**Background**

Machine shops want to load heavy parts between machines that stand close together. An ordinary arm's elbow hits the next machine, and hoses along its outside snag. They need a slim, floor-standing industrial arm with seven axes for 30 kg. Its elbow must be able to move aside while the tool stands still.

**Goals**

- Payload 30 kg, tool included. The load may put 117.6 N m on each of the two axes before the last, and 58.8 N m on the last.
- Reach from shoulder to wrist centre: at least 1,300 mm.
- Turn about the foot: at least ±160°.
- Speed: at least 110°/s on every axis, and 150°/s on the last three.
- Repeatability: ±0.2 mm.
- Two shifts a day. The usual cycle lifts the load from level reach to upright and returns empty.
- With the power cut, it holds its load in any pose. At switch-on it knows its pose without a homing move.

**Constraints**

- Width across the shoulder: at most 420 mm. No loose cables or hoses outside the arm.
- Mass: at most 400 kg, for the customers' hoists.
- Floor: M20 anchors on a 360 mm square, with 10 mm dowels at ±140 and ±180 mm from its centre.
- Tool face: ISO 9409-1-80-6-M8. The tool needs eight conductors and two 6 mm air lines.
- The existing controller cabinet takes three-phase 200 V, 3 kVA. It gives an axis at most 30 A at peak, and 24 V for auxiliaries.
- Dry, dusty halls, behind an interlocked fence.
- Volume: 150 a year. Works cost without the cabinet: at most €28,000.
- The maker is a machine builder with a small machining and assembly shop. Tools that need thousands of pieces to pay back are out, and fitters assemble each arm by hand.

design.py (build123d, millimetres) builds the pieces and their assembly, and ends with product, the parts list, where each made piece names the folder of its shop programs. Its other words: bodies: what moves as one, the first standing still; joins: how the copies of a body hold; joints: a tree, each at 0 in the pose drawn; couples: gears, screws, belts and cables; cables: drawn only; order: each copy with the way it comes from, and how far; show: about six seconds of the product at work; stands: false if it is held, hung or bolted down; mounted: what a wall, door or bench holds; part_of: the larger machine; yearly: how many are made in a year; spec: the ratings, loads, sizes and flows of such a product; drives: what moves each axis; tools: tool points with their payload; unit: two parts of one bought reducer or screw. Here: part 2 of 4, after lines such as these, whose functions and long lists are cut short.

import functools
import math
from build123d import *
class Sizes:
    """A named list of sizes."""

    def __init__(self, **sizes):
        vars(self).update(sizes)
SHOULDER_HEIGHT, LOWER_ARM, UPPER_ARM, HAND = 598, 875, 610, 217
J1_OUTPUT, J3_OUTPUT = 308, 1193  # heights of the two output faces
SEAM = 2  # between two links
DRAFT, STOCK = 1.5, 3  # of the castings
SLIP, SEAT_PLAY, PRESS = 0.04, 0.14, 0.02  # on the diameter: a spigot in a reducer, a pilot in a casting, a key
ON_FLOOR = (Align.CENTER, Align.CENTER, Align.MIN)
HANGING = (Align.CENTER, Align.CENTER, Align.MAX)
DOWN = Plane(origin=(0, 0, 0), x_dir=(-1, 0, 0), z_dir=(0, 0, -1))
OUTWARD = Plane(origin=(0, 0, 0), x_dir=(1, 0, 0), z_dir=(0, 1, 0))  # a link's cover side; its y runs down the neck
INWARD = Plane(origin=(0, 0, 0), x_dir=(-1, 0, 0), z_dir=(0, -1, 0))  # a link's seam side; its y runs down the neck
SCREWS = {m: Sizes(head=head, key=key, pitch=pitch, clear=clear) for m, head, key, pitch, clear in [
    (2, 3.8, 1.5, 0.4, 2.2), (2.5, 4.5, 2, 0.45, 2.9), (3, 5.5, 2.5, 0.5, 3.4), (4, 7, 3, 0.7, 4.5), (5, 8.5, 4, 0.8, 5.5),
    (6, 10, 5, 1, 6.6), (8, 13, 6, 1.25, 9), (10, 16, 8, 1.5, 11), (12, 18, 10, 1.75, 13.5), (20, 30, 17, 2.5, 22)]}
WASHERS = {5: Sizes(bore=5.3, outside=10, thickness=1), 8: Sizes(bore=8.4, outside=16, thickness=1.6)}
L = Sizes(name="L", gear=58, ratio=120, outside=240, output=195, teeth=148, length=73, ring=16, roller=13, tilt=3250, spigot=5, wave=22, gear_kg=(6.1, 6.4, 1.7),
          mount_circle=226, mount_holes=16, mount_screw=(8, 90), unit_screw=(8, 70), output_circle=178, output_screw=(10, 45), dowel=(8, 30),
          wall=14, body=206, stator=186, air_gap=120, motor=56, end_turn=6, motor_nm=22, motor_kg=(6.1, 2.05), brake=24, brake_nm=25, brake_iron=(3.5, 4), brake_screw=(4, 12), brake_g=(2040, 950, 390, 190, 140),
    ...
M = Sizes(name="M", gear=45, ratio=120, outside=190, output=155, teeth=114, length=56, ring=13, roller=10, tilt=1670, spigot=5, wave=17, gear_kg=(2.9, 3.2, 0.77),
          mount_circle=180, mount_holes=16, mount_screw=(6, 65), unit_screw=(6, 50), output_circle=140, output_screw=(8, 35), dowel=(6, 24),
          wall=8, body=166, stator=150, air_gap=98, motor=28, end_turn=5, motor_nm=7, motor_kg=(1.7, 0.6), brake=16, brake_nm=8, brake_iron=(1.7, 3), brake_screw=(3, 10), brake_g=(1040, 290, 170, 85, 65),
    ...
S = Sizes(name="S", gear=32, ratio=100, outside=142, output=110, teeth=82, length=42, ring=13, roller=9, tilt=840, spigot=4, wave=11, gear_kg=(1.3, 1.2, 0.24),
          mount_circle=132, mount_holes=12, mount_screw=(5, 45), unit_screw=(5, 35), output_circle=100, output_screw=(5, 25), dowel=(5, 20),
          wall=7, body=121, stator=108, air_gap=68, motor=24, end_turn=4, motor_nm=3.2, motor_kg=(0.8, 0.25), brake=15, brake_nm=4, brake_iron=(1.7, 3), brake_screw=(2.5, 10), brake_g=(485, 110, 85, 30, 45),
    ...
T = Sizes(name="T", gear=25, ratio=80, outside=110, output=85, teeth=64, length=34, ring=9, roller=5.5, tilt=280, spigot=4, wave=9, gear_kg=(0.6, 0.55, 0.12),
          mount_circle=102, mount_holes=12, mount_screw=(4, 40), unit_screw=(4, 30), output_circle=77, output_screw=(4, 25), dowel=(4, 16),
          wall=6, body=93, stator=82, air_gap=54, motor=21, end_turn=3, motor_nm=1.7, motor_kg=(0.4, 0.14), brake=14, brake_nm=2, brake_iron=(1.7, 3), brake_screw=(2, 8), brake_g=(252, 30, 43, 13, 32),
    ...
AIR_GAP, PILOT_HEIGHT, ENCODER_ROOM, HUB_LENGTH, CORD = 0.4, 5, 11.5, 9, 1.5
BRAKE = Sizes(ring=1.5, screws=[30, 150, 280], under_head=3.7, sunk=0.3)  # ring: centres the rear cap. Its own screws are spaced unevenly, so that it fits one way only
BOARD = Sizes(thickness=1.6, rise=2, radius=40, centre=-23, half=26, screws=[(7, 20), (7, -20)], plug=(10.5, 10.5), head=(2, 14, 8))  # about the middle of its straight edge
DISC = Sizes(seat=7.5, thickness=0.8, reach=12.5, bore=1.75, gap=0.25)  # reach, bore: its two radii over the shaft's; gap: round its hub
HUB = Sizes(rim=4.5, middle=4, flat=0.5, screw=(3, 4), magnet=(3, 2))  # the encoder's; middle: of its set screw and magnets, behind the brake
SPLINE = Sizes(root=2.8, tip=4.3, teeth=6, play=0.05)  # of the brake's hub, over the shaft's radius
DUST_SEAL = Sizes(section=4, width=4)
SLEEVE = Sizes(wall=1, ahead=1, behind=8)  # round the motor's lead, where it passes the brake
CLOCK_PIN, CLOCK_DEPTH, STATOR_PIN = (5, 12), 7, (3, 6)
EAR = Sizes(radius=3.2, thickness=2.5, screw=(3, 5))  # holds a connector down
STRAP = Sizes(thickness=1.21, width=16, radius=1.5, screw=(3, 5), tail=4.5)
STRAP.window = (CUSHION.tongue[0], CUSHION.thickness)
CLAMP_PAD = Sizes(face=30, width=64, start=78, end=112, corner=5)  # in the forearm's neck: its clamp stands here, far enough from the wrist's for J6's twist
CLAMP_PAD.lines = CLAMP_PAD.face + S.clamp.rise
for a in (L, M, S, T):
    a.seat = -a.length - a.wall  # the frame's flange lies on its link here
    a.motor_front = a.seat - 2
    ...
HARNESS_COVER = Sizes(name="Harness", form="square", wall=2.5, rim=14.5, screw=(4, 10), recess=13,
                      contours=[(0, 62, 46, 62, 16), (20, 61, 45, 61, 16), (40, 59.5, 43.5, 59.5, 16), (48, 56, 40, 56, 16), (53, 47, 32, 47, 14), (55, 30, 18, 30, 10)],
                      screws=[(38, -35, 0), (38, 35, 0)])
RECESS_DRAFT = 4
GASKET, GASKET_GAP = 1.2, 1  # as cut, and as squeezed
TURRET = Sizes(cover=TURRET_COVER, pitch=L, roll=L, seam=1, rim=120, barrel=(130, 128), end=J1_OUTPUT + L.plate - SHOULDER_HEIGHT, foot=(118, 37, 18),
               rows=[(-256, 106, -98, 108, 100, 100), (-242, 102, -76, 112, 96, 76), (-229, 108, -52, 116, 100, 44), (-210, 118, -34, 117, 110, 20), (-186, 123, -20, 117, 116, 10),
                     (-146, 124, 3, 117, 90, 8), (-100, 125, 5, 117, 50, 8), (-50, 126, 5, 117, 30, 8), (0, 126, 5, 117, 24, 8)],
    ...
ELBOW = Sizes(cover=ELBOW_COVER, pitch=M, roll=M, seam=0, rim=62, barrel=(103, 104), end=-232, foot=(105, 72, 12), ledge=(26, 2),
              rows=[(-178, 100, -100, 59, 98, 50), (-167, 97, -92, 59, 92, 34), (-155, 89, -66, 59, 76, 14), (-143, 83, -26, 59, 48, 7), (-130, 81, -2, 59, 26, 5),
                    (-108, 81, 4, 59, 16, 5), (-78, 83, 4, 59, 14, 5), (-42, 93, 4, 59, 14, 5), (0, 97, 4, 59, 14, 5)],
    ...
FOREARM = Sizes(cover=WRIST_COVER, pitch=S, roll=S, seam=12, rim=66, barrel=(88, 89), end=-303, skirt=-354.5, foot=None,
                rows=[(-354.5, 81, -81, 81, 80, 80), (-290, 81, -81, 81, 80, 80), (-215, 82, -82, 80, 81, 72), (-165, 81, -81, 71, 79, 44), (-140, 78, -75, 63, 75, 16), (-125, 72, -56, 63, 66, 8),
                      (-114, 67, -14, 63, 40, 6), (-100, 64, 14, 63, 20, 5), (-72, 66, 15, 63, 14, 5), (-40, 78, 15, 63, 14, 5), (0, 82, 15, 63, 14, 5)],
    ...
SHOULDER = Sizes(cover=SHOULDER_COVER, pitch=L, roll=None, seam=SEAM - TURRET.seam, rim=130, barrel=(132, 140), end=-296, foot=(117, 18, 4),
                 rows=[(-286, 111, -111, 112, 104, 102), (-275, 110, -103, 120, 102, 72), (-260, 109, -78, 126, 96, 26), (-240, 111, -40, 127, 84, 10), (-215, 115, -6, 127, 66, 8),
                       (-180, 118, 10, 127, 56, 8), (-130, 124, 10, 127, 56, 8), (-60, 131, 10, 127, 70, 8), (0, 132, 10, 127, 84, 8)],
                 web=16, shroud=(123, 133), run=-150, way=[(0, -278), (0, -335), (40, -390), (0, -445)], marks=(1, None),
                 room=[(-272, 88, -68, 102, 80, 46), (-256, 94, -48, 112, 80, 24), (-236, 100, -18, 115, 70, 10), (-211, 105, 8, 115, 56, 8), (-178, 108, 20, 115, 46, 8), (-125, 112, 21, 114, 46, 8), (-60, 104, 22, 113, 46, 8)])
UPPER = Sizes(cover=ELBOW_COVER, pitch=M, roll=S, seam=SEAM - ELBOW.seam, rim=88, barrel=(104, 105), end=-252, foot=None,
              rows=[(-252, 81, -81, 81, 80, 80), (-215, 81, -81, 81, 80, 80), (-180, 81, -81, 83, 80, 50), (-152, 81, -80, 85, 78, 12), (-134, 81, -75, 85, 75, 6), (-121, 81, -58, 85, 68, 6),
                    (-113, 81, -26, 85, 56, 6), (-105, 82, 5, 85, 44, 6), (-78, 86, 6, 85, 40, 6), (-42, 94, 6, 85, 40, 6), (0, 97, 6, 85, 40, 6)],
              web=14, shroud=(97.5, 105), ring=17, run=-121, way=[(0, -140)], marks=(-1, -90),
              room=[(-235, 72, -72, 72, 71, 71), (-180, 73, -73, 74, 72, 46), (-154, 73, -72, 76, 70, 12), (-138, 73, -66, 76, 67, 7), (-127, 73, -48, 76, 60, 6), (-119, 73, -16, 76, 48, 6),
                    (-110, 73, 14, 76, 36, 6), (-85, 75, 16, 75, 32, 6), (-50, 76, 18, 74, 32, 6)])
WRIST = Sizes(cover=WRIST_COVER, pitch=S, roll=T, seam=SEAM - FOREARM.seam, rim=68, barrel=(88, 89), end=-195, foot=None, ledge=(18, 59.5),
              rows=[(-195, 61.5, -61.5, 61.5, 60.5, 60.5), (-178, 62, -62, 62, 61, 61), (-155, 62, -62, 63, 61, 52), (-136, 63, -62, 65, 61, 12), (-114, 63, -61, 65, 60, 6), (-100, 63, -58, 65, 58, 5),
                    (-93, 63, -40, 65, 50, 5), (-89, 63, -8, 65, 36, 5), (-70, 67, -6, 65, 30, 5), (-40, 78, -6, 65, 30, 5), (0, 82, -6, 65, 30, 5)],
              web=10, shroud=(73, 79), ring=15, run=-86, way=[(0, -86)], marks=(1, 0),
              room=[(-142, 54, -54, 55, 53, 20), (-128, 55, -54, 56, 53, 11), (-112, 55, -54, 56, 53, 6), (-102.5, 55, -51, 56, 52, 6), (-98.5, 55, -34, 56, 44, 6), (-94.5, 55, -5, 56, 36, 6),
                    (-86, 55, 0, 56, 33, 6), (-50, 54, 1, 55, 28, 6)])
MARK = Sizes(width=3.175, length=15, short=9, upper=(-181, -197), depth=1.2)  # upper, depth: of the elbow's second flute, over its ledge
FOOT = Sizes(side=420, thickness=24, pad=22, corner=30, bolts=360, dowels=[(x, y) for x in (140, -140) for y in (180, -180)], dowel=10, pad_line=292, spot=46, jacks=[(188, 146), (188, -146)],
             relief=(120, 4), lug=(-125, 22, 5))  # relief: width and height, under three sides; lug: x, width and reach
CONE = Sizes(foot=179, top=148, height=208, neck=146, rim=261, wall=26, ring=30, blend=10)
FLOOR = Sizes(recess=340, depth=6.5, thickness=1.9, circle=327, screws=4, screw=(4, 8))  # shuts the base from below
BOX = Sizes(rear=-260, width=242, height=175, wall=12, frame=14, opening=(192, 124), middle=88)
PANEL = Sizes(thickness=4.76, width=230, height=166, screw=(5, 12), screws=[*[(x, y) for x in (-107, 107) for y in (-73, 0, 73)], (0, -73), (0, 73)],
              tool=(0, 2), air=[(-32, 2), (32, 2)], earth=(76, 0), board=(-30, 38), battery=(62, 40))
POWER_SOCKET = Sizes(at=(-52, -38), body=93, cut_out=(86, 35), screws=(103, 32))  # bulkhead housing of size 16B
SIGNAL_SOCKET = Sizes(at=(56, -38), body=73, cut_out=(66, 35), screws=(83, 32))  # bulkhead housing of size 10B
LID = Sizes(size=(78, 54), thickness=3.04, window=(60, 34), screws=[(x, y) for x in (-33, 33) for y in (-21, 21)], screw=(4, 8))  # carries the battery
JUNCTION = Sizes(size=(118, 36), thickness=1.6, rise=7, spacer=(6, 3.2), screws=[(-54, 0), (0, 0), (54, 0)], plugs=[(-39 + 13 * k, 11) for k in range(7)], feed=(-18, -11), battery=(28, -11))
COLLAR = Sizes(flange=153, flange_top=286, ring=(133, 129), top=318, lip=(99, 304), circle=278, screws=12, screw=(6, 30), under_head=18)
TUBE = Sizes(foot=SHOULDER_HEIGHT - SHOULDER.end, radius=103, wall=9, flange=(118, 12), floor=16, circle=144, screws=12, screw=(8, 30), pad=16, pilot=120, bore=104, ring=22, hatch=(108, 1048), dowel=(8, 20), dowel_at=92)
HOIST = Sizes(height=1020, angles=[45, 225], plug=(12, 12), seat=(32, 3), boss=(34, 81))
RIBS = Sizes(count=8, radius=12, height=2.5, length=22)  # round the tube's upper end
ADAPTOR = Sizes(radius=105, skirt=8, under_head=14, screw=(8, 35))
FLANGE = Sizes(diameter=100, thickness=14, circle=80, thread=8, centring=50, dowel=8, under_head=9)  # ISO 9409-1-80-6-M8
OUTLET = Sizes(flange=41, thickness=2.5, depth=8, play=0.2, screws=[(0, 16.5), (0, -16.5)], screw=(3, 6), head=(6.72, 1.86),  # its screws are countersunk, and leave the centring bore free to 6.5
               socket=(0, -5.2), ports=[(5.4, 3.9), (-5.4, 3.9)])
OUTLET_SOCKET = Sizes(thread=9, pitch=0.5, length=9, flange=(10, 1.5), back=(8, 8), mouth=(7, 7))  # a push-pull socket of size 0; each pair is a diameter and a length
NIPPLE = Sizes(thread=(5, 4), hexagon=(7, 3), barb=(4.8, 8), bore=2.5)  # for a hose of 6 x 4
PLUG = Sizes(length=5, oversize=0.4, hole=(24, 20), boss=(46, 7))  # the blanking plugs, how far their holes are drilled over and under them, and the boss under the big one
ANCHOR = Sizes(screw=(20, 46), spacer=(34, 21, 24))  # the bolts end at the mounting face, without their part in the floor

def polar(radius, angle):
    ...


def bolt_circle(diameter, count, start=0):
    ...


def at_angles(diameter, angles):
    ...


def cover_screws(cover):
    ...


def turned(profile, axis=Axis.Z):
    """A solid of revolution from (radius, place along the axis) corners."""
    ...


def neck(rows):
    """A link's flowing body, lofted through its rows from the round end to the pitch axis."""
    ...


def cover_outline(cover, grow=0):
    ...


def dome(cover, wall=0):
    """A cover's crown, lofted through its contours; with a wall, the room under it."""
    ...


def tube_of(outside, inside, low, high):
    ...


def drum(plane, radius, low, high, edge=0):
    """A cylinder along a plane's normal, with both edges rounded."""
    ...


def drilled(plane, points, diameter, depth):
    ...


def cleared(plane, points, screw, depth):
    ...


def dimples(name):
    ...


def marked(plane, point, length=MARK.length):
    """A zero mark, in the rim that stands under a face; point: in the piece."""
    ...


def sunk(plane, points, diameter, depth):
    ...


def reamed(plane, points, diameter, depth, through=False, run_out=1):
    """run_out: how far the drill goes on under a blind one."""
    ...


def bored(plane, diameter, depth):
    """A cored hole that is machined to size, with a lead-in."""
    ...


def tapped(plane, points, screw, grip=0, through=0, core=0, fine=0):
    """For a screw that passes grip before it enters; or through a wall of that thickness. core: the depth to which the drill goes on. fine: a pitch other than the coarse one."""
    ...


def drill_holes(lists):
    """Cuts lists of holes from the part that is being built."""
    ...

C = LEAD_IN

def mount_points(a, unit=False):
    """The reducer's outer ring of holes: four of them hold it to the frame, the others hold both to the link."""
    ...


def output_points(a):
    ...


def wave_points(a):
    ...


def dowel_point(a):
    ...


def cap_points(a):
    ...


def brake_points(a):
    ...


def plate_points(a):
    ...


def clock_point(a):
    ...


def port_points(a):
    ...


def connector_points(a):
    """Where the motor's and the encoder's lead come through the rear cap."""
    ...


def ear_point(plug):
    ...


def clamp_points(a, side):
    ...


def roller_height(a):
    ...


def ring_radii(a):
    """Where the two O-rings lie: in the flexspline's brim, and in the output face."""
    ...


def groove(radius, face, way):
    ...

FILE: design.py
@functools.cache
def make_flexspline(a):
    """With the outer ring of the crossed-roller bearing."""
    cup, race, z, v, back = a.teeth / 2, a.output / 2 + 0.03, roller_height(a), a.roller / math.sqrt(2), -a.length
    front, brim = a.wave_front + 0.5, back + a.spigot + 0.5
    with BuildPart() as part:
        with BuildSketch(Plane.XZ):
            Polygon((cup - 0.8, front), (cup - 0.8, brim), (a.output / 2, brim), (a.output / 2, back + C), (a.output / 2 + C, back), *groove(ring_radii(a)[0], back, 1), (a.outside / 2, back), (a.outside / 2, -a.ring),
                    (race, -a.ring), (race, z + v), (race + v, z), (race, z - v), (race, brim + 0.8), (cup, brim + 0.8), (cup, front), align=None)
        revolve(axis=Axis.Z)
        drill_holes([cleared(Plane.XY.offset(-a.ring), mount_points(a) + mount_points(a, unit=True), a.mount_screw, a.length)])
    return part.part


def spline_holes(a):
    return [tapped(Plane.XY, output_points(a), a.output_screw, a.output_screw[1] - (17 if a is L else 15 if a is M else 10)), tapped(Plane.XY, plate_points(a), a.plate_screw, a.plate_grip)]


@functools.cache
def make_circular_spline(a):
    """With the inner ring and the rollers of the output bearing."""
    teeth, race, z, v, back = a.teeth / 2 + 0.05, a.output / 2, roller_height(a), a.roller / math.sqrt(2), a.spigot + 2.5 - a.length
    first, last = a.wave_front + 1, a.wave_front - a.wave - 1  # of the teeth
    with BuildPart() as part:
        with BuildSketch(Plane.XZ):
            Polygon((teeth + 0.45 + C, 0), (teeth + 0.45, -C), (teeth + 0.45, first), (teeth, first), (teeth, last), (teeth + 2, last - 2), (teeth + 2, back), (race, back), (race, z - v), (race + v, z), (race, z + v), (race, 0),
                    *groove(ring_radii(a)[1], 0, -1), align=None)
        revolve(axis=Axis.Z)
        drill_holes([*spline_holes(a), reamed(Plane.XY, dowel_point(a), a.dowel[0], 1.25 * a.dowel[0])])
    return part.part


@functools.cache
def make_wave_generator(a):
    """The oval plug with its flexible bearing, drawn round"""
    nose, plug, rim, back = a.nose / 2, a.collar[0] / 2 + 0.5, a.teeth / 2 - 0.85, -a.web[0]
    with BuildPart() as part:
        with BuildSketch(Plane.XZ):
            Polygon((nose, back + C), (nose + C, back), (plug, back), (plug, a.wave_front - a.wave), (rim, a.wave_front - a.wave), (rim, a.wave_front), (plug, a.wave_front), (plug, back + a.web[1]), (nose, back + a.web[1]), align=None)
        revolve(axis=Axis.Z)
        drill_holes([cleared(Plane.XY.offset(back + a.web[1]), wave_points(a), a.wave_screw, a.web[1])])
    return part.part


@functools.cache
def make_bearing_ring(shaft, outside, width, outer):
    """The ball set is drawn as part of the inner ring"""
    bore, rim = shaft / 2, outside / 2
    step, ball, edge = (rim - bore) * 0.3, width * 0.25, 0.3
    if outer:
        return turned([(rim - step, 0), (rim - edge, 0), (rim, edge), (rim, width - edge), (rim - edge, width), (rim - step, width), (rim - step, width / 2 + ball), (rim - step + ball / 2, width / 2), (rim - step, width / 2 - ball)])
    race = rim - step - 0.02
    return turned([(bore, edge), (bore + edge, 0), (bore + step, 0), (bore + step, C), (race, C), (race, width / 2 - ball), (race + ball / 2, width / 2), (race, width / 2 + ball), (race, width - C), (bore + step, width - C), (bore + step, width), (bore + edge, width), (bore, width - edge)])


@functools.cache
def make_wave_spring(a):
    """It presses the front bearing's outer ring forward. Drawn at its fitted height, without its waves"""
    return tube_of(a.front_bearing[1] - 0.8, a.seal[0] + 2 * C, a.spring_at, a.bearing_back)


@functools.cache
def make_oil_seal(shaft, outside, width):
    lip, rim, leg = shaft / 2, outside / 2, (outside - shaft) / 6
    return turned([(lip + leg / 2, 0), (rim, 0), (rim, width), (rim - leg, width), (rim - leg, 1), (lip + 1.2 * leg, 1), (lip + leg, width - C), (lip + 0.3, width - C), (lip, width - 1.2)])


@functools.cache
def make_o_ring(radius):
    with BuildPart() as ring:
        Torus(radius, CORD / 2)
    return ring.part


@functools.cache
def make_stator(a):
    bore, rim, front, back = a.air_gap / 2, a.stator / 2 - 0.02, a.motor_front, a.motor_back
    with BuildPart() as stator:
        add(tube_of(2 * rim - 6, 2 * bore + 2, back, front))
        fillet(stator.edges().filter_by(GeomType.CIRCLE), 2)
        add(tube_of(2 * rim, 2 * bore, back + a.end_turn, front - a.end_turn))
        chamfer(stator.edges().filter_by(GeomType.CIRCLE).group_by(SortBy.RADIUS)[-1], C)
        with Locations((rim, 0, back)):  # the groove by which a pin in the frame clocks it
            Box(STATOR_PIN[1] / 2 + 0.4, STATOR_PIN[0] + 0.1, a.motor, align=ON_FLOOR, mode=Mode.SUBTRACT)
    return stator.part


def cut_keyway(a):
    with Locations((0, a.shaft / 2 - 2, 0)):
        Box(a.key[0] + 0.02, 2.2 + 0.4 * a.key[1], -2 * a.rear, align=(Align.CENTER, Align.MIN, Align.CENTER), mode=Mode.SUBTRACT)


@functools.cache
def make_rotor(a):
    with BuildPart() as rotor:
        add(tube_of(a.shaft + 3.4, a.shaft, a.motor_front, a.seat))
        add(tube_of(a.shaft + 10, a.shaft, a.motor_back, a.motor_front))
        add(tube_of(a.air_gap - 2 * AIR_GAP, a.shaft, a.motor_back + a.end_turn, a.motor_front - a.end_turn))
        cut_keyway(a)
    return rotor.part


@functools.cache
def make_key(width, height, length):
    with BuildPart() as key:
        with BuildSketch():
            SlotOverall(length, width)
        extrude(amount=height)
    return key.part


def brake_levels(a):
    """Back faces of the pressure plate, the lining and the armature, the core's face, and the radii of the core's bore, the coil and the lining."""
    step = a.brake / 8
    plate, bore, (pole, yoke) = a.brake_front - step, a.shaft / 2 + SPLINE.tip + 0.5, a.brake_iron
    return Sizes(plate=plate, lining=plate - 0.1 - step, armature=plate - 0.2 - 2 * step, core=plate - 0.2 - 2 * step, bore=bore,
                 coil=(bore + pole, a.lead_radius - a.lead / 2 - 3), disc=a.lead_radius - a.lead / 2 - 2, rim=a.stator / 2 - 0.05, coil_back=a.brake_back + yoke)


def sleeve_hole(a, play):
    return drilled(Plane.XY.offset(a.brake_front), connector_points(a)[:1], a.lead + 2 * SLEEVE.wall + play, a.brake)


def board_screws(a):
    return [(a.board_at + x, y) for x, y in BOARD.screws]


@functools.cache
def make_brake_core(a):
    """Field core with its flange, the spacing ring and the pressure plate; behind, the dust seal's seat, a ring that centres the rear cap, and two bosses for the encoder's board.

    The heads of its own screws lie in notches of the flange, under the cap's rim: it holds the arm with the cap off.
    """
    b, back, seal, stop = brake_levels(a), a.brake_back, a.shaft / 2 + DUST_SEAL.section, a.brake_back + DUST_SEAL.width
    with BuildPart() as core:
        with BuildSketch(Plane.XZ):
            Polygon((seal + 0.3, back), (b.rim - 1.5, back), (b.rim - 1.5, back - BRAKE.ring), (b.rim, back - BRAKE.ring), (b.rim, back), (a.body / 2 - 0.2, back), (a.body / 2 - 0.2, back + a.brake_flange), (b.rim, back + a.brake_flange),
                    (b.rim, a.brake_front), (b.bore, a.brake_front), (b.bore, b.plate), (b.rim - 2, b.plate), (b.rim - 2, b.core), (b.coil[1], b.core), (b.coil[1], b.coil_back), (b.coil[0], b.coil_back), (b.coil[0], b.core),
                    (b.bore, b.core), (b.bore, stop + 1), (a.shaft / 2 + 1, stop + 1), (a.shaft / 2 + 1, stop), (seal, stop), (seal, back + 0.3), align=None)
        revolve(axis=Axis.Z)
        with Locations(*[(x, y, back) for x, y in board_screws(a)]):
            Cylinder(2.5, BOARD.rise, align=HANGING)
        with BuildSketch(Plane.XY.offset(back)):
            with Locations(*[Rot(0, 0, angle) * Pos(a.cap_circle / 2 + 5, 0) for angle in BRAKE.screws]):
                SlotCenterToCenter(10, SCREWS[a.brake_screw[0]].head + 0.6)
        extrude(amount=a.brake_flange - BRAKE.under_head, mode=Mode.SUBTRACT)
        flange = Plane.XY.offset(back + a.brake_flange)
        drill_holes([sleeve_hole(a, 0.06), cleared(flange, cap_points(a), a.cap_screw, a.brake_flange), cleared(flange, brake_points(a), a.brake_screw, BRAKE.under_head),
                     drilled(Plane.XY.offset(back + 3.5), board_screws(a), 2, 3.5 + BOARD.rise)])
    return core.part


@functools.cache
def make_brake_coil(a):
    b = brake_levels(a)
    return tube_of(2 * b.coil[1], 2 * b.coil[0], b.coil_back, b.core - 0.3)


@functools.cache
def make_brake_armature(a):
    """Drawn pulled in, with the brake released, and without the springs that set it"""
    b = brake_levels(a)
    with BuildPart() as armature:
        add(tube_of(2 * b.rim - 4.2, 2 * b.bore, b.armature, b.lining - 0.1))
        drill_holes([sleeve_hole(a, 1)])
    return armature.part


def spline_sketch(a, play=0):
    with BuildSketch() as spline:
        with PolarLocations(a.shaft / 2, SPLINE.teeth, 90):
            Rectangle(4 * SPLINE.tip, a.shaft / 4 + 2 * play)
        Circle(a.shaft / 2 + SPLINE.tip + play, mode=Mode.INTERSECT)
        Circle(a.shaft / 2 + SPLINE.root + play)
    return spline.sketch


@functools.cache
def make_brake_hub(a):
    with BuildPart() as hub:
        with BuildSketch(Plane.XY.offset(a.spline_back)):
            add(spline_sketch(a))
            Circle(a.shaft / 2, mode=Mode.SUBTRACT)
        extrude(amount=a.motor_back - a.spline_back)
        cut_keyway(a)
    return hub.part


@functools.cache
def make_brake_lining(a):
    """It slides on the hub's spline, so that the springs clamp it on both faces and put no load on the shaft."""
    b = brake_levels(a)
    with BuildPart() as lining:
        with BuildSketch(Plane.XY.offset(b.lining)):
            Circle(b.disc)
            add(spline_sketch(a, SPLINE.play), mode=Mode.SUBTRACT)
        extrude(amount=b.plate - 0.1 - b.lining)
    return lining.part


@functools.cache
def make_slit_disc(a):
    face = a.brake_back - DISC.seat
    return tube_of(a.shaft + 2 * DISC.reach, a.shaft + 2 * DISC.bore, face - DISC.thickness, face)


@functools.cache
def make_magnet():
    with BuildPart() as magnet:
        Cylinder(HUB.magnet[0] / 2, HUB.magnet[1], align=ON_FLOOR)
        chamfer(magnet.edges().filter_by(GeomType.CIRCLE), 0.15)
    return magnet.part


@functools.cache
def make_read_head():
    """A fork with the LED in one arm and the detector chip in the other; it stands on the board. It reads three vernier tracks at once, and so knows the angle of a disc at rest."""
    near, far, width = BOARD.head
    slot = DISC.seat - BOARD.rise - BOARD.thickness
    with BuildPart() as head:
        with BuildSketch(Plane.XZ):
            Polygon((near, 0), (far, 0), (far, slot + 3.2), (near, slot + 3.2), (near, slot + 1.5), (near + 6.5, slot + 1.5), (near + 6.5, slot - 0.7), (near, slot - 0.7), align=None)
        extrude(amount=width / 2, both=True)
    return head.part


@functools.cache
def make_connector(plug):
    """The leads are drawn out through the rear cap as it goes on. Their contacts then click into the socket, and their spare length folds into its hollow as it is screwed down.

    The keyed plug, whose cable leaves along +y, is drawn as one with the socket
    """
    ear = ear_point(plug)
    with BuildPart() as connector:
        with Locations((0, -plug.width / 2)):
            Box(plug.width, plug.length + plug.width / 2, plug.height, align=(Align.CENTER, Align.MIN, Align.MIN))
        chamfer(connector.edges().filter_by(Axis.Y).group_by(Axis.Z)[-1].sort_by(Axis.X)[0], plug.width / 6)
        with BuildSketch():
            with Locations((ear[0] / 2, 0)):
                SlotCenterToCenter(abs(ear[0]), 2 * EAR.radius)
        extrude(amount=EAR.thickness)
        Cylinder(plug.hole / 2 - 0.1, plug.bush, align=HANGING)
        drill_holes([drilled(DOWN.offset(plug.bush), [(0, 0)], plug.hole - 2, plug.bush + plug.height - 2), cleared(Plane.XY.offset(EAR.thickness), [ear], EAR.screw, EAR.thickness)])
    return connector.part


def lug_sizes(size):
    return Sizes(thickness=size / 4, reach=2 * size + 5, barrel=0.8 * size)


@functools.cache
def make_cable_lug(size):
    """A ring terminal; its barrel points along +y."""
    k = lug_sizes(size)
    with BuildPart() as lug:
        with BuildSketch():
            Circle(SCREWS[size].head / 2)
            Rectangle(k.barrel, k.reach, align=(Align.CENTER, Align.MIN))
            Circle(size / 2 + 0.15, mode=Mode.SUBTRACT)
        extrude(amount=k.thickness)
        with Locations((0, k.reach)):
            Box(k.barrel, 5, k.barrel, align=(Align.CENTER, Align.MAX, Align.MIN))
    return lug.part


@functools.cache
def make_screw(size, length):
    with BuildPart() as screw:
        Cylinder(SCREWS[size].head / 2, size, align=ON_FLOOR)
        Cylinder(size / 2, length, align=HANGING)
        with BuildSketch(Plane.XY.offset(size)):
            RegularPolygon(SCREWS[size].key / 2, 6, major_radius=False)
        extrude(amount=-0.55 * size, mode=Mode.SUBTRACT)
    return screw.part


@functools.cache
def make_countersunk_screw():
    (size, length), (head, height) = OUTLET.screw, OUTLET.head
    with BuildPart() as screw:
        Cone(size / 2, head / 2, height, align=HANGING)
        Cylinder(size / 2, length, align=HANGING)
        with BuildSketch():
            RegularPolygon(1, 6, major_radius=False)
        extrude(amount=-1.3, mode=Mode.SUBTRACT)
    return screw.part


@functools.cache
def make_set_screw(size, length):
    key = size / 2
    with BuildPart() as screw:
        Cylinder(size / 2, length, align=HANGING)
        chamfer(screw.edges().sort_by(Axis.Z)[0], min(0.12 * size, 0.6))
        with BuildSketch():
            RegularPolygon(key / 2, 6, major_radius=False)
        extrude(amount=-0.39 * length, mode=Mode.SUBTRACT)
    return screw.part


@functools.cache
def make_washer(size):
    washer = WASHERS[size]
    return tube_of(washer.outside, washer.bore, 0, washer.thickness)


@functools.cache
def make_dowel(diameter, length):
    with BuildPart() as dowel:
        Cylinder(diameter / 2, length, align=ON_FLOOR)
        chamfer(dowel.edges().filter_by(GeomType.CIRCLE), diameter / 10)
    return dowel.part


# ================================================================ covers
def recesses(cover, wall=0):
    """The notches in which a cover's screws sit; with a wall, their backs inside the cover."""
    width = cover.recess + 2 * wall * (1 - math.tan(math.radians(RECESS_DRAFT)))
    with BuildPart() as notch:
        with BuildSketch(Plane.XY.offset(cover.wall - wall)):
            with Locations((20, 0)):
                SlotCenterToCenter(40, width)
        extrude(amount=55 if cover is HARNESS_COVER else 45, taper=-RECESS_DRAFT)
        fillet(notch.edges().group_by(Axis.Z)[0], 2 + wall)
    return [Location((x, y, 0), (0, 0, way)) * notch.part for x, y, way in cover_screws(cover)]


def cover_points(cover):
    return [point[:2] for point in cover_screws(cover)]


@functools.cache
def cover_skin(cover):
    with BuildPart() as skin:
        add(dome(cover))
        add(recesses(cover), mode=Mode.SUBTRACT)
    return skin.part


def cover_holes(cover):
    return [cleared(Plane.XY.offset(cover.wall), cover_points(cover), cover.screw, cover.wall)]


@functools.cache
def make_cover(cover):
    with BuildPart() as room:
        add(dome(cover, cover.wall))
        add(recesses(cover, cover.wall), mode=Mode.SUBTRACT)
    with BuildPart() as shell:
        add(cover_skin(cover))
        add(room.part, mode=Mode.SUBTRACT)
        drill_holes(cover_holes(cover))
    return shell.part


@functools.cache
def make_gasket(cover):
    with BuildPart() as gasket:
        with BuildSketch():
            add(cover_outline(cover))
            add(cover_outline(cover, -cover.rim), mode=Mode.SUBTRACT)
            with Locations(*cover_points(cover)):
                Circle(SCREWS[cover.screw[0]].clear / 2, mode=Mode.SUBTRACT)
        extrude(amount=GASKET)
    return gasket.part


# ================================================================ cast links
# A room is a casting's hollow. Its bores are cored small; stock is what the foundry leaves on its machined faces.
def seat_of(cover, plane, depth=12):
    """The raised seat under a cover."""
    return Solid.extrude(plane * cover_outline(cover, 0.5), -depth * plane.z_dir)


def window_of(cover, plane, depth, over=1):
    return Solid.extrude(plane.offset(over) * cover_outline(cover, -cover.rim), -(depth + over) * plane.z_dir)


def seat_holes(cover, plane):
    return tapped(plane, cover_points(cover), cover.screw, cover.wall + GASKET_GAP)


def hatch_plane(piece):
    y, z = piece.hatch
    return Plane(origin=(0, y, z), x_dir=(1, 0, 0), z_dir=(0, 1, 0))


def mount_holes(a, plane, run_out=1):
    """With the dowel that clocks the frame. plane: the actuator's output face."""
    return [tapped(plane.offset(a.seat), mount_points(a), a.mount_screw, -a.seat - a.ring), reamed(plane.offset(a.seat), clock_point(a), CLOCK_PIN[0], CLOCK_DEPTH, run_out=run_out)]


def pitch_plane(link):
    """The pitch actuator's output face, in the link that holds it or in the one that it carries."""
    return INWARD.offset(-link.seam - link.pitch.seat) if link in HOLDERS else OUTWARD.offset(link.seam - SEAM - link.pitch.seat)


def roll_plane(link):
    """The roll actuator's output face, under the link that it carries or in the one that holds it."""
    if link in HOLDERS:
        return Plane.XY.offset(link.end - link.roll.plate)
    return DOWN.offset(HAND - FLANGE.thickness - T.plate if link is WRIST else -link.end - link.roll.seat)


def bolt_points(link, angles):
    return at_angles(link.circle, angles)


def plugged_holes(link):
    """Diameter, x, y, and the height of the plug. Two more in the elbow lie over J3's grease ports"""
    holes = [(link.key_hole, *polar(link.circle / 2, angle), z) for angle, z in link.key_holes.items()]
    if link is ELBOW:
        holes += [(link.key_hole, x, y, link.port_holes) for x, y in port_points(link.roll)]
    return holes + ([(link.big_hole[1], 0, *link.big_hole[::2])] if link is FOREARM else [])


def seam_mark(link):
    return marked(INWARD.offset(-link.seam), (link.marks[0] * link.barrel[0], link.seam, 0))


def end_mark(link):
    end = link.rows[0][0] if link is FOREARM else link.end
    radius = link.ledge[1] if link is WRIST else link.foot[0] if link.foot else link.rows[0][1]
    return marked(DOWN.offset(-end), (*polar(radius, link.marks[1]), end), MARK.short)


def seat_pads(points, diameter, floor, stock):
    """Stock on the screw seats of a cored floor."""
    return [drum(Plane((x, y, floor)), diameter / 2, -1, stock) for x, y in points]


HOLDERS = (TURRET, ELBOW, FOREARM)


@functools.cache
def link_skin(link):
    with BuildPart() as skin:
        with BuildSketch(Plane.XY) as barrel:
            Polygon((0, link.seam), (link.barrel[0], link.seam), (link.barrel[1], link.rim - 2), (0, link.rim - 2), align=None)
            fillet(barrel.vertices().sort_by(Axis.X)[-2:], 2)
        revolve(axis=Axis.Y)
        add(neck(link.rows))
        add(seat_of(link.cover, OUTWARD.offset(link.rim)))
        if link.foot:
            radius, height, edge = link.foot
            rim, top = [(radius, link.end)], link.end + height
            if link is ELBOW:
                rise, step = link.ledge
                rim += [(radius, link.end + rise), (radius - step, link.end + rise + step)]
            with BuildSketch(Plane.XZ) as foot:
                Polygon((0, link.end), *rim, (rim[-1][0], top), (0, top + 7), align=None)
                fillet(foot.vertices().sort_by_distance((radius, top))[0], edge)
            revolve(axis=Axis.Z)
        if link is FOREARM:
            add(seat_of(HARNESS_COVER, hatch_plane(link), 28))
    return skin.part


def holder_room(link, stock=0):
    """The hollow of a link that holds a pitch actuator."""
    a, floor, inner = link.pitch, link.end + link.flange, link.barrel[1] - link.wall
    with BuildPart() as room:
        add(neck(link.room))
        add(drum(OUTWARD, link.barrel[0] - 1, link.seam - 40, link.seam + link.ring), mode=Mode.SUBTRACT)
        add(drum(OUTWARD, inner, link.seam + link.ring, link.rim - link.lip + 1, 6))
        add(drum(OUTWARD, a.body / 2 - STOCK, link.seam - 1, link.seam + link.ring + 1))
        add(window_of(link.cover, OUTWARD.offset(link.rim), link.lip + 8))
        add(drum(Plane.XY, link.roll.pilot / 2 - STOCK, link.end - 1 - stock, floor + 1))
        if link is ELBOW:
            add(drum(Plane.XY, link.foot[0] - link.wall, floor, link.end + link.foot[1] - link.wall, 4))
        if link is FOREARM:
            add(drum(Plane.XY, S.outside / 2 + 2 - STOCK, link.skirt - 1, link.end - stock))
            add(window_of(HARNESS_COVER, hatch_plane(link), 40))
            add(drum(Plane((0, link.big_hole[0], link.big_hole[2])), PLUG.boss[0] / 2, -PLUG.boss[1], 20, 3), mode=Mode.SUBTRACT)
            with BuildSketch(OUTWARD.offset(CLAMP_PAD.face + stock)):
                with Locations((0, CLAMP_PAD.start)):
                    RectangleRounded(CLAMP_PAD.width, CLAMP_PAD.end - CLAMP_PAD.start, CLAMP_PAD.corner, align=(Align.CENTER, Align.MIN))
            extrude(amount=-CLAMP_PAD.face - stock, mode=Mode.SUBTRACT)
        if stock:
            add(seat_pads(bolt_points(link, link.inside), link.pad, floor, stock), mode=Mode.SUBTRACT)
    return room.part


def holder_holes(link):
    """By the side that they are made from."""
    a, r, end = link.pitch, link.roll, DOWN.offset(-link.end)
    holes = Sizes(seam=[bored(INWARD.offset(-link.seam), a.body, link.ring + 1), *mount_holes(a, pitch_plane(link)), seam_mark(link)], cover=[seat_holes(link.cover, OUTWARD.offset(link.rim))], top=[], jig=dimples(link.name),
                  end=[bored(end, r.pilot, link.flange + 1), reamed(end, [(-link.circle / 2, 0)], r.dowel[0] + 0.02, link.flange if link is not TURRET else 10, through=link is not TURRET),
                       cleared(end, bolt_points(link, link.inside + link.outside), r.output_screw, link.flange), end_mark(link)])
    for diameter, z in sorted({(hole[0], hole[3]) for hole in plugged_holes(link)}):
        points = [(x, y) for d, x, y, height in plugged_holes(link) if (d, height) == (diameter, z)]
        (holes.jig if link is ELBOW else holes.top).append(sunk(Plane.XY.offset(z + PLUG.hole[0]), points, diameter, sum(PLUG.hole)))
    if link is TURRET:
        holes.top.insert(0, sunk(Plane.XY.offset(link.end + link.flange + 50), bolt_points(link, link.outside), 18, 50))
    if link is FOREARM:
        holes.cover += [seat_holes(HARNESS_COVER, hatch_plane(link)), tapped(OUTWARD.offset(CLAMP_PAD.face), clamp_points(a, 0), STRAP.screw, STRAP.thickness)]
        holes.end.insert(0, bored(DOWN.offset(-link.skirt), S.outside + 4, link.end - link.skirt))
    return holes


def upper_mark():
    """The ends of the floor of the elbow's second flute."""
    return [(0, ELBOW.foot[0] - ELBOW.ledge[1] - MARK.depth, z) for z in MARK.upper]


@functools.cache
def make_holder(link):
    """Turret, elbow or forearm."""
    with BuildPart() as part:
        add(link_skin(link))
        add(holder_room(link), mode=Mode.SUBTRACT)
        if link is ELBOW:
            (_, floor, top), (_, _, bottom) = upper_mark()
            with BuildSketch(OUTWARD.offset(floor)):
                SlotCenterPoint((0, -(top + bottom) / 2), (0, -top), MARK.width)
            extrude(amount=2 * MARK.depth, mode=Mode.SUBTRACT)
        for side in vars(holder_holes(link)).values():
            drill_holes(side)
    return part.part


@functools.cache
def make_blanking_plug(hole):
    """A rubber cup that lies under the skin, with a stem to pull it by."""
    rim, low = (hole + PLUG.oversize) / 2, -PLUG.length
    return turned([(0, 0), (1.2, 0), (1.2, low + 1.5), (rim - 1.5, low + 1.5), (rim - 1.5, 0), (rim, 0), (rim, low + 1), (rim - C, low), (0, low)])


def web_faces(link):
    """Both faces of the web that is screwed to the output plate."""
    inner = link.seam - SEAM - link.pitch.seat + link.pitch.plate
    return inner, inner + link.web


def web_seat(link):
    """The radius to which the web is faced under the heads of its screws."""
    return link.pitch.output_circle / 2 + link.pitch.output_screw[0] + 1


def roll_seat(link):
    return -roll_plane(link).origin.dot(Vector(0, 0, -1)) - link.roll.seat

def carrier_room(link, stock=0):
    """The hollow of a link that a pitch actuator carries."""
    a, (inner, outer) = link.pitch, web_faces(link)
    with BuildPart() as room:
        add(neck(link.room))
        add(window_of(link.cover, OUTWARD.offset(link.rim), link.rim - outer + 12))
        add(drum(OUTWARD, link.shroud[1], link.seam - 40, outer), mode=Mode.SUBTRACT)
        if stock:
            add(drum(OUTWARD, web_seat(link), inner, outer + stock), mode=Mode.SUBTRACT)
        with BuildSketch(Plane.XY):
            Polygon((0, link.seam - 1), (link.shroud[0], link.seam - 1), (link.shroud[0], inner - 3), (link.shroud[0] - 4, inner + 1), (a.plate_d / 2 + 4, inner + 1), (a.plate_d / 2 + 2, inner), (a.plate_d / 2 + 1, inner - stock),
                    (a.pilot / 2 - STOCK, inner - stock), (a.pilot / 2 - STOCK, outer + 1 + stock), (0, outer + 1 + stock), align=None)
        revolve(axis=Axis.Y)
        if link is SHOULDER:
            add(drum(Plane.XY, TUBE.pilot / 2 - STOCK, link.end - 1, link.room[0][0] + 1))
        else:
            add(drum(Plane.XY, link.roll.body / 2 - STOCK, link.end - 1, link.room[0][0] + 1))
        if link is WRIST:
            add(drum(Plane.XY, T.outside / 2 + 0.5 - STOCK, link.end - 1, roll_seat(link) - stock))
    return room.part


def tube_points():
    return bolt_circle(TUBE.circle, TUBE.screws, 15)


def carrier_holes(link):
    """By the side that they are made from."""
    a, (inner, outer), end = link.pitch, web_faces(link), DOWN.offset(-link.end)
    web = OUTWARD.offset(outer)
    holes = Sizes(seam=[bored(INWARD.offset(-inner), a.pilot, link.web + 1), cleared(web, output_points(a), a.output_screw, link.web), reamed(web, dowel_point(a), a.dowel[0] + 0.02, link.web, through=True), seam_mark(link)],
                  cover=[tapped(web, clamp_points(a, 1), STRAP.screw, STRAP.thickness), seat_holes(link.cover, OUTWARD.offset(link.rim))], jig=dimples(link.name))
    if link is SHOULDER:
        holes.end = [bored(end, TUBE.pilot, link.room[0][0] + 1 - link.end), tapped(end, tube_points(), TUBE.screw, TUBE.floor), reamed(end, [(-TUBE.dowel_at, 0)], TUBE.dowel[0], TUBE.dowel[1] / 2)]
    else:
        holes.end = [bored(DOWN.offset(-roll_seat(link)), link.roll.body, link.room[0][0] + 1 - roll_seat(link)), end_mark(link)]
        (holes.jig if link is WRIST else holes.end).extend(mount_holes(link.roll, roll_plane(link), int(link is UPPER)))
    if link is WRIST:
        holes.end.insert(0, bored(end, T.outside + 1, roll_seat(link) - link.end))
    return holes


@functools.cache
def make_carrier(link):
    """Shoulder, upper arm or wrist."""
    with BuildPart() as part:
        add(link_skin(link))
        add(carrier_room(link), mode=Mode.SUBTRACT)
        if link is WRIST:  # its end is milled round, and leaves a ledge
            length, radius = link.ledge
            add(tube_of(2 * radius + 20, 2 * radius, link.end - 1, link.end + length), mode=Mode.SUBTRACT)
        for side in vars(carrier_holes(link)).values():
            drill_holes(side)
    return part.part


# ================================================================ lower-arm tube, adaptor and flange
J3_PLANE = Plane.XY.offset(J3_OUTPUT)
TUBE_TOP = J3_OUTPUT - M.ring


def tube_skin():
    flange, height = TUBE.flange
    with BuildPart() as skin:
        with BuildSketch(Plane.XZ) as outline:
            Polygon((0, TUBE.foot), (flange, TUBE.foot), (flange, TUBE.foot + height - 1), (TUBE.radius - 2, TUBE.foot + height), (TUBE.radius, TUBE.foot + 100), (TUBE.radius, TUBE_TOP), (0, TUBE_TOP), align=None)
            fillet(outline.vertices().filter_by_position(Axis.Y, TUBE.foot + 1, TUBE.foot + height + 1), 4)
        revolve(axis=Axis.Z)
        add(seat_of(HARNESS_COVER, hatch_plane(TUBE), 24))
        with Locations(*[(x, y, TUBE_TOP - RIBS.length) for x, y in bolt_circle(2 * (TUBE.radius + RIBS.height - RIBS.radius), RIBS.count)]):
            Cylinder(RIBS.radius, RIBS.length, align=ON_FLOOR)
            Sphere(RIBS.radius)
    return skin.part


def hoist_planes():
    """The hoist rings' seats."""
    return [Plane((*polar(TUBE.radius - HOIST.seat[1], angle), HOIST.height), x_dir=(0, 0, 1), z_dir=(*polar(1, angle), 0)) for angle in HOIST.angles]


HOIST.wall = TUBE.radius - HOIST.seat[1] - HOIST.boss[1]


def tube_room(stock=0):
    seat, floor = J3_OUTPUT + M.seat, TUBE.foot + TUBE.floor
    with BuildPart() as room:
        add(drum(Plane.XY, TUBE.radius - TUBE.wall - 1, floor, seat - TUBE.ring, 6))
        add(drum(Plane.XY, TUBE.bore / 2, TUBE.foot - 10, floor + 1))
        add(drum(Plane.XY, M.body / 2 - STOCK, seat - TUBE.ring - 1, TUBE_TOP))
        add(drum(Plane.XY, M.outside / 2 + 0.5 - STOCK, seat + stock, TUBE_TOP + 1))
        add(window_of(HARNESS_COVER, hatch_plane(TUBE), 40))
        add([drum(plane, HOIST.boss[0] / 2, -HOIST.wall, 0, 3) for plane in hoist_planes()], mode=Mode.SUBTRACT)
        if stock:
            add(seat_pads(tube_points(), TUBE.pad, floor, stock), mode=Mode.SUBTRACT)
    return room.part


def tube_holes():
    """By the side that they are made from."""
    foot, seat = DOWN.offset(-TUBE.foot), J3_PLANE.offset(M.seat)
    return Sizes(bores=[bored(Plane.XY.offset(TUBE_TOP), M.outside + 1, TUBE_TOP - seat.origin.Z), bored(seat, M.body, TUBE.ring + 1)], top=mount_holes(M, J3_PLANE, 0), cover=[seat_holes(HARNESS_COVER, hatch_plane(TUBE))],
                 hoist_seats=[sunk(plane.offset(HOIST.seat[1]), [(0, 0)], *HOIST.seat) for plane in hoist_planes()], hoist=[tapped(plane, [(0, 0)], HOIST.plug, through=HOIST.wall) for plane in hoist_planes()],
                 mark=[marked(Plane.XY.offset(TUBE_TOP), (0, -TUBE.radius - RIBS.height, TUBE_TOP))],
                 foot=[cleared(foot, tube_points(), TUBE.screw, TUBE.floor), reamed(foot, [(-TUBE.dowel_at, 0)], TUBE.dowel[0] + 0.02, TUBE.dowel[1] / 2 + 1)])


def tube_pilot():
    radius, end = (TUBE.pilot - SEAT_PLAY) / 2, TUBE.foot - PILOT_HEIGHT
    return [(radius - 1, end), (radius, end + 1), (radius, TUBE.foot)]


@functools.cache
def make_tube():
    with BuildPart() as tube:
        add(tube_skin())
        add(turned([(0, TUBE.foot), (0, TUBE.foot - PILOT_HEIGHT), *tube_pilot()]))
        add(tube_room(), mode=Mode.SUBTRACT)
        for side in vars(tube_holes()).values():
            drill_holes(side)
    return tube.part


ADAPTOR_TOP = SHOULDER_HEIGHT + LOWER_ARM + ELBOW.end - J3_OUTPUT  # over J3's output face


def adaptor_profile():
    rim, pilot, bore, low, skirt, top = ADAPTOR.radius, M.pilot / 2, M.pilot / 2 - 8, M.plate - ADAPTOR.skirt, M.output / 2 + 2, ADAPTOR_TOP + PILOT_HEIGHT
    return [(bore + 1, top), (pilot - 1, top), (pilot - SEAT_PLAY / 2, top - 1), (pilot - SEAT_PLAY / 2, ADAPTOR_TOP), (rim - 1.5, ADAPTOR_TOP), (rim, ADAPTOR_TOP - 1.5), (rim, low + 1), (rim - 1, low),
            (skirt + 1, low), (skirt, low + 1), (skirt, M.plate), (pilot + C, M.plate), (pilot, M.plate + C), (pilot, M.plate + PILOT_HEIGHT + 1), (bore, M.plate + PILOT_HEIGHT + 1), (bore, top - 1)]


def adaptor_holes():
    top, height = Plane.XY.offset(ADAPTOR_TOP), ADAPTOR_TOP - M.plate
    return [sunk(top, output_points(M), 17, height - ADAPTOR.under_head), cleared(top.offset(ADAPTOR.under_head - height), output_points(M), M.output_screw, ADAPTOR.under_head),
            tapped(top, bolt_points(ELBOW, ELBOW.inside), ADAPTOR.screw, ELBOW.flange), reamed(top, bolt_points(ELBOW, [0]), M.dowel[0], M.dowel[1] / 2),
            reamed(DOWN.offset(-M.plate), [(-M.output_circle / 2, 0)], M.dowel[0] + 0.02, M.dowel[1] / 2)]


@functools.cache
def make_adaptor():
    with BuildPart() as adaptor:
        with BuildSketch(Plane.XZ):
            Polygon(*adaptor_profile(), align=None)
        revolve(axis=Axis.Z)
        drill_holes(adaptor_holes())
    return adaptor.part


def flange_profile():
    """ISO 9409-1-80-6-M8: centring bore 50 H7, outside 100 h8."""
    rim, bore, pilot, top = FLANGE.diameter / 2, FLANGE.centring / 2, T.pilot / 2, FLANGE.thickness
    return [(bore + C, top), (rim - 1, top), (rim, top - 1), (rim, C), (rim - C, 0), (pilot + C, 0), (pilot, C), (pilot, PILOT_HEIGHT + C), (bore, PILOT_HEIGHT + C), (bore, top - C)]


def flange_holes():
    face = Plane.XY.offset(FLANGE.thickness)
    return [sunk(face, output_points(T), 7.5, FLANGE.thickness - FLANGE.under_head), cleared(Plane.XY.offset(FLANGE.under_head), output_points(T), T.output_screw, FLANGE.under_head),
            tapped(face, bolt_circle(FLANGE.circle, 6, 30), (FLANGE.thread, 0), through=FLANGE.thickness), reamed(face, [(-FLANGE.circle / 2, 0)], FLANGE.dowel, 8),
            reamed(face, dowel_point(T), T.dowel[0] + 0.02, FLANGE.thickness, through=True)]


@functools.cache
def make_tool_flange():
    with BuildPart() as flange:
        with BuildSketch(Plane.XZ):
            Polygon(*flange_profile(), align=None)
        revolve(axis=Axis.Z)
        drill_holes(flange_holes())
    return flange.part


def outlet_profile():
    rim, spigot, top, back = OUTLET.flange / 2, (T.guard[1] - OUTLET.play) / 2, OUTLET.thickness, -OUTLET.depth
    return [(0, top), (rim - 0.3, top), (rim, top - 0.3), (rim, 0), (spigot, 0), (spigot, back + C), (spigot - C, back), (0, back)]


def outlet_holes():
    """The socket lies flush. Each M5 port takes a nipple from behind and the tool's own fitting, up to 10 across, from the front."""
    face, height, (flange, sink) = Plane.XY.offset(OUTLET.thickness), OUTLET.thickness + OUTLET.depth, OUTLET_SOCKET.flange
    return [sunk(face, [OUTLET.socket], flange + 0.2, sink), tapped(face.offset(-sink), [OUTLET.socket], (OUTLET_SOCKET.thread, 0), through=height - sink, fine=OUTLET_SOCKET.pitch),
            tapped(face, OUTLET.ports, NIPPLE.thread, through=height), cleared(face, OUTLET.screws, OUTLET.screw, OUTLET.thickness)]


@functools.cache
def make_tool_outlet():
    """It shuts J7's bore, and carries the tool's socket and its two air ports"""
    with BuildPart() as outlet:
        with BuildSketch(Plane.XZ):
            Polygon(*outlet_profile(), align=None)
        revolve(axis=Axis.Z)
        drill_holes(outlet_holes())
        with Locations(*[(x, y, OUTLET.thickness) for x, y in OUTLET.screws]):
            CounterSinkHole(SCREWS[OUTLET.screw[0]].clear / 2, OUTLET.head[0] / 2, OUTLET.thickness, 90)
    return outlet.part


@functools.cache
def make_outlet_socket():
    """The tool's plug latches in its mouth; its lead is potted in its back."""
    k = OUTLET_SOCKET
    with BuildPart() as socket:
        Cylinder(k.flange[0] / 2, k.flange[1], align=ON_FLOOR)
        Cylinder(k.thread / 2, k.length, align=HANGING)
        Cylinder(k.back[0] / 2, k.length + k.back[1], align=HANGING)
        with Locations((0, 0, k.flange[1])):
            Cylinder(k.mouth[0] / 2, k.mouth[1], align=HANGING, mode=Mode.SUBTRACT)
            Box(1, k.mouth[0] / 2 + 0.6, 3, align=(Align.CENTER, Align.MIN, Align.MAX), mode=Mode.SUBTRACT)  # the keyway
    return socket.part


@functools.cache
def make_hose_nipple():
    """Its hose is drawn only as far as its tip"""
    (size, length), (across, height), (barb, reach) = NIPPLE.thread, NIPPLE.hexagon, NIPPLE.barb
    bore, stem, tip = NIPPLE.bore / 2, barb / 2 - 0.4, height + reach
    with BuildPart() as nipple:
        with BuildSketch():
            RegularPolygon(across / 2, 6, major_radius=False)
            Circle(bore, mode=Mode.SUBTRACT)
        extrude(amount=height)
        with BuildSketch(Plane.XZ):
            Polygon((bore, -length), (size / 2, -length), (size / 2, height), (stem, height), (stem, tip - 3), (barb / 2, tip - 3), (stem - 0.2, tip), (bore, tip), align=None)
        revolve(axis=Axis.Z)
    return nipple.part


# ================================================================ base
J1_PLANE = Plane.XY.offset(J1_OUTPUT)
BOX_FACE = Plane(origin=(BOX.rear, 0, BOX.middle), x_dir=(0, -1, 0), z_dir=(-1, 0, 0))
ANCHORS = [(x * FOOT.bolts / 2, y * FOOT.bolts / 2) for x in (1, -1) for y in (1, -1)]


@functools.cache
def base_skin():
    with BuildPart() as box:
        with BuildSketch():
            with Locations((BOX.rear - 10, 0)):
                Rectangle(-BOX.rear - 30, BOX.width, align=(Align.MIN, Align.CENTER))
        extrude(amount=BOX.height, taper=DRAFT)
        fillet(box.edges().filter_by(Axis.X).group_by(Axis.Z)[-1], 6)
        split(bisect_by=BOX_FACE, keep=Keep.BOTTOM)
    with BuildPart() as skin:
        with BuildSketch():
            RectangleRounded(FOOT.side, FOOT.side, FOOT.corner)
        extrude(amount=FOOT.thickness, taper=DRAFT)
        fillet(skin.edges().group_by(Axis.Z)[-1], 2)
        with BuildSketch():
            with Locations((FOOT.lug[0], -FOOT.side / 2)):
                RectangleRounded(FOOT.lug[1], 2 * FOOT.lug[2], 2)
        extrude(amount=FOOT.thickness - 3, taper=DRAFT)
        with BuildSketch(Plane.XZ) as outline:
            Polygon((0, FOOT.thickness - 2), (CONE.foot + 20, FOOT.thickness - 2), (CONE.foot + 20, FOOT.thickness), (CONE.foot, FOOT.thickness), (CONE.top, CONE.height), (CONE.neck, CONE.height + 3), (CONE.neck - 1, CONE.rim), (0, CONE.rim), align=None)
            fillet(outline.vertices().sort_by_distance((CONE.foot, FOOT.thickness))[0], CONE.blend)
        revolve(axis=Axis.Z)
        add(box.part)
    return skin.part


def base_room(stock=0):
    seat, width, height = J1_OUTPUT + L.seat, BOX.width - 2 * BOX.wall - 6, BOX.height - 2 * BOX.wall
    slope = (CONE.foot - CONE.top) / (CONE.height - FOOT.thickness)
    with BuildPart() as room:
        with BuildSketch(Plane.XZ) as outline:
            Polygon((0, -1), (CONE.foot - CONE.wall + slope * FOOT.thickness, -1), (CONE.top - CONE.wall + slope * (CONE.height - seat + CONE.ring), seat - CONE.ring), (L.body / 2 - STOCK, seat - CONE.ring), (L.body / 2 - STOCK, seat + stock),
                    (L.outside / 2 + 1 - STOCK, seat + stock), (L.outside / 2 + 1 - STOCK, CONE.rim + 1), (0, CONE.rim + 1), align=None)
            fillet(outline.vertices().filter_by_position(Axis.Y, seat - CONE.ring - 1, seat - CONE.ring + 1).sort_by(Axis.X)[-1], 8)
        revolve(axis=Axis.Z)
        with BuildSketch(BOX_FACE.offset(-BOX.frame)):
            RectangleRounded(width, height, 8)
        extrude(amount=BOX.rear + BOX.frame + 70)
        with BuildSketch(BOX_FACE.offset(1)):
            RectangleRounded(*BOX.opening, 8)
        extrude(amount=-BOX.frame - 2)
    return room.part


def collar_points():
    return bolt_circle(COLLAR.circle, COLLAR.screws, 15)


def floor_points():
    return bolt_circle(FLOOR.circle, FLOOR.screws, 45)


def base_holes():
    """By the side that they are made from."""
    pad, rim, seat = Plane.XY.offset(FOOT.pad), Plane.XY.offset(CONE.rim), Plane.XY.offset(J1_OUTPUT + L.seat)
    return Sizes(foot=[cleared(pad, ANCHORS, ANCHOR.screw, FOOT.pad), reamed(Plane.XY.offset(FOOT.thickness), FOOT.dowels, FOOT.dowel, FOOT.thickness, through=True), tapped(pad, FOOT.jacks, (8, 0), through=FOOT.pad)],
                 floor=[bored(DOWN, FLOOR.recess, FLOOR.depth), tapped(DOWN.offset(-FLOOR.depth), floor_points(), FLOOR.screw, FLOOR.thickness)],
                 pads=[sunk(Plane.XY.offset(FOOT.thickness), ANCHORS[2:], FOOT.spot, FOOT.thickness - FOOT.pad)], jig=[tapped(BOX_FACE, PANEL.screws, PANEL.screw, PANEL.thickness + GASKET_GAP), *dimples("Base")],
                 rim=[bored(rim, L.outside + 2, CONE.rim - seat.origin.Z), tapped(rim, collar_points(), COLLAR.screw, COLLAR.under_head), reamed(rim, [(COLLAR.circle / 2, 0)], CLOCK_PIN[0], CLOCK_DEPTH)],
                 seat=[bored(seat, L.body, CONE.ring + 1), *mount_holes(L, J1_PLANE)])


@functools.cache
def make_base():
    with BuildPart() as base:
        add(base_skin())
        add(base_room(), mode=Mode.SUBTRACT)
        for way in (45, -45):  # the two front corners are faced
            with Locations(Location((*polar(FOOT.pad_line / math.sqrt(2), way), FOOT.pad), (0, 0, way))):
                Box(100, 220, 10, align=(Align.MIN, Align.CENTER, Align.MIN), mode=Mode.SUBTRACT)
        with PolarLocations(0, 3, -90, 270):
            Box(FOOT.side, *FOOT.relief, align=(Align.MIN, Align.CENTER, Align.MIN), mode=Mode.SUBTRACT)
        for side in vars(base_holes()).values():
            drill_holes(side)
    return base.part


@functools.cache
def make_floor_plate():
    with BuildPart() as plate:
        with BuildSketch():
            Circle(FLOOR.recess / 2 - 0.5)
            with Locations(*floor_points()):
                Circle(SCREWS[FLOOR.screw[0]].clear / 2, mode=Mode.SUBTRACT)
        extrude(amount=FLOOR.thickness)
    return plate.part


def collar_profile():
    bore, (lip, under), low = L.outside / 2 + 0.1, COLLAR.lip, CONE.rim
    return [(lip + C, COLLAR.top), (COLLAR.ring[1] - 6, COLLAR.top), (COLLAR.ring[1], COLLAR.top - 6), (COLLAR.ring[0], COLLAR.flange_top), (COLLAR.flange - 5, COLLAR.flange_top), (COLLAR.flange, COLLAR.flange_top - 5),
            (COLLAR.flange, low + 2), (COLLAR.flange - 2, low), (bore + 1, low), (bore, low + 1), (bore, under), (lip, under), (lip, COLLAR.top - C)]


def collar_holes():
    return [sunk(Plane.XY.offset(COLLAR.flange_top), collar_points(), 11, COLLAR.flange_top - CONE.rim - COLLAR.under_head), cleared(Plane.XY.offset(CONE.rim + COLLAR.under_head), collar_points(), COLLAR.screw, COLLAR.under_head),
            marked(Plane.XY.offset(COLLAR.top), (0, -COLLAR.ring[1] - 1, COLLAR.top)), reamed(DOWN.offset(-CONE.rim), [(-COLLAR.circle / 2, 0)], CLOCK_PIN[0] + 0.02, CLOCK_DEPTH, run_out=0)]


@functools.cache
def make_collar():
    with BuildPart() as collar:
        with BuildSketch(Plane.XZ):
            Polygon(*collar_profile(), align=None)
        revolve(axis=Axis.Z)
        drill_holes(collar_holes())
    return collar.part


def spacer_profile():
    outside, inside, height = ANCHOR.spacer
    return [(inside / 2 + C, height), (outside / 2 - 1, height), (outside / 2, height - 1), (outside / 2, 1), (outside / 2 - 1, 0), (inside / 2 + C, 0), (inside / 2, C), (inside / 2, height - C)]


@functools.cache
def make_anchor_spacer():
    with BuildPart() as spacer:
        with BuildSketch(Plane.XZ):
            Polygon(*spacer_profile(), align=None)
        revolve(axis=Axis.Z)
    return spacer.part


# ---------------------------------------------------------------- the connector panel and what it carries, all
def around(centre, points):
    return [(centre[0] + x, centre[1] + y) for x, y in points]


def socket_screws(socket):
    return [(x * socket.screws[0] / 2, y * socket.screws[1] / 2) for x in (1, -1) for y in (1, -1)]


SOCKETS = {"Power socket": POWER_SOCKET, "Signal socket": SIGNAL_SOCKET}
BATTERY_SCREWS = [(-24, 0), (24, 0)]
TOOL_SOCKET, AIR_UNION = 16, 14


def panel_sketch():
    with BuildSketch() as sketch:
        RectangleRounded(PANEL.width, PANEL.height, 5)
        for at, size, corner in (*((socket.at, socket.cut_out, 2) for socket in SOCKETS.values()), (PANEL.battery, LID.window, 3)):
            with Locations(at):
                RectangleRounded(*size, corner, mode=Mode.SUBTRACT)
        for points, diameter in ((PANEL.screws, SCREWS[PANEL.screw[0]].clear), ([PANEL.tool], TOOL_SOCKET + 0.3), (PANEL.air, AIR_UNION + 0.3)):
            with Locations(*points):
                Circle(diameter / 2, mode=Mode.SUBTRACT)
    return sketch.sketch


def panel_holes():
    face, t = Plane.XY.offset(PANEL.thickness), PANEL.thickness
    return [tapped(face, [point for socket in SOCKETS.values() for point in around(socket.at, socket_screws(socket))] + around(PANEL.battery, LID.screws), LID.screw, through=t),
            tapped(face, [PANEL.earth], (5, 0), through=t), tapped(face, around(PANEL.board, JUNCTION.screws), (3, 0), through=t)]


def lid_sketch():
    with BuildSketch() as sketch:
        RectangleRounded(*LID.size, 4)
        with Locations(*LID.screws):
            Circle(SCREWS[LID.screw[0]].clear / 2, mode=Mode.SUBTRACT)
    return sketch.sketch


def lid_holes():
    return [tapped(Plane.XY.offset(LID.thickness), BATTERY_SCREWS, (3, 0), through=LID.thickness)]


@functools.cache
def make_battery_lid():
    with BuildPart() as lid:
        extrude(lid_sketch(), LID.thickness)
        drill_holes(lid_holes())
    return lid.part


@functools.cache
def make_lid_gasket():
    with BuildPart() as gasket:
        with BuildSketch():
            add(lid_sketch())
            RectangleRounded(*LID.window, 3, mode=Mode.SUBTRACT)
        extrude(amount=GASKET)
    return gasket.part


@functools.cache
def make_panel():
    with BuildPart() as panel:
        extrude(panel_sketch(), PANEL.thickness)
        drill_holes(panel_holes())
    return panel.part


@functools.cache
def make_panel_gasket():
    with BuildPart() as gasket:
        with BuildSketch():
            RectangleRounded(PANEL.width, PANEL.height, 5)
            RectangleRounded(*BOX.opening, 8, mode=Mode.SUBTRACT)
            with Locations(*PANEL.screws):
                Circle(SCREWS[PANEL.screw[0]].clear / 2, mode=Mode.SUBTRACT)
        extrude(amount=GASKET)
    return gasket.part


@functools.cache
def make_base_socket(size):
    """A heavy-duty bulkhead housing with its insert."""
    with BuildPart() as socket:
        with BuildSketch():
            RectangleRounded(size.body + 20, 43, 4)
        extrude(amount=4)
        with BuildSketch(Plane.XY.offset(4)):
            RectangleRounded(size.body, 43, 4)
        extrude(amount=24)
        with BuildSketch(Plane.XY.offset(28)):
            RectangleRounded(size.body - 7, 36, 2)
        extrude(amount=-10, mode=Mode.SUBTRACT)
        Box(size.body - 16, 32, 12, align=HANGING)
        with Locations((12.5 - size.body / 2, 0, 16), (size.body / 2 - 12.5, 0, 16)):
            Cylinder(3, 51, rotation=(90, 0, 0))
        drill_holes([cleared(Plane.XY.offset(4), socket_screws(size), (4, 0), 4)])
    return socket.part


@functools.cache
def make_bulkhead(thread, bore):
    """A fitting that goes through the panel and is held by its nut."""
    with BuildPart() as fitting:
        with BuildSketch():
            RegularPolygon(thread / 2 + 2.5, 6, major_radius=False)
        extrude(amount=5)
        Cylinder(thread / 2, 13, align=ON_FLOOR)
        Cylinder(thread / 2, 16, align=HANGING)
        drill_holes([drilled(Plane.XY.offset(13), [(0, 0)], bore, 29 if thread == AIR_UNION else 8)])
    return fitting.part
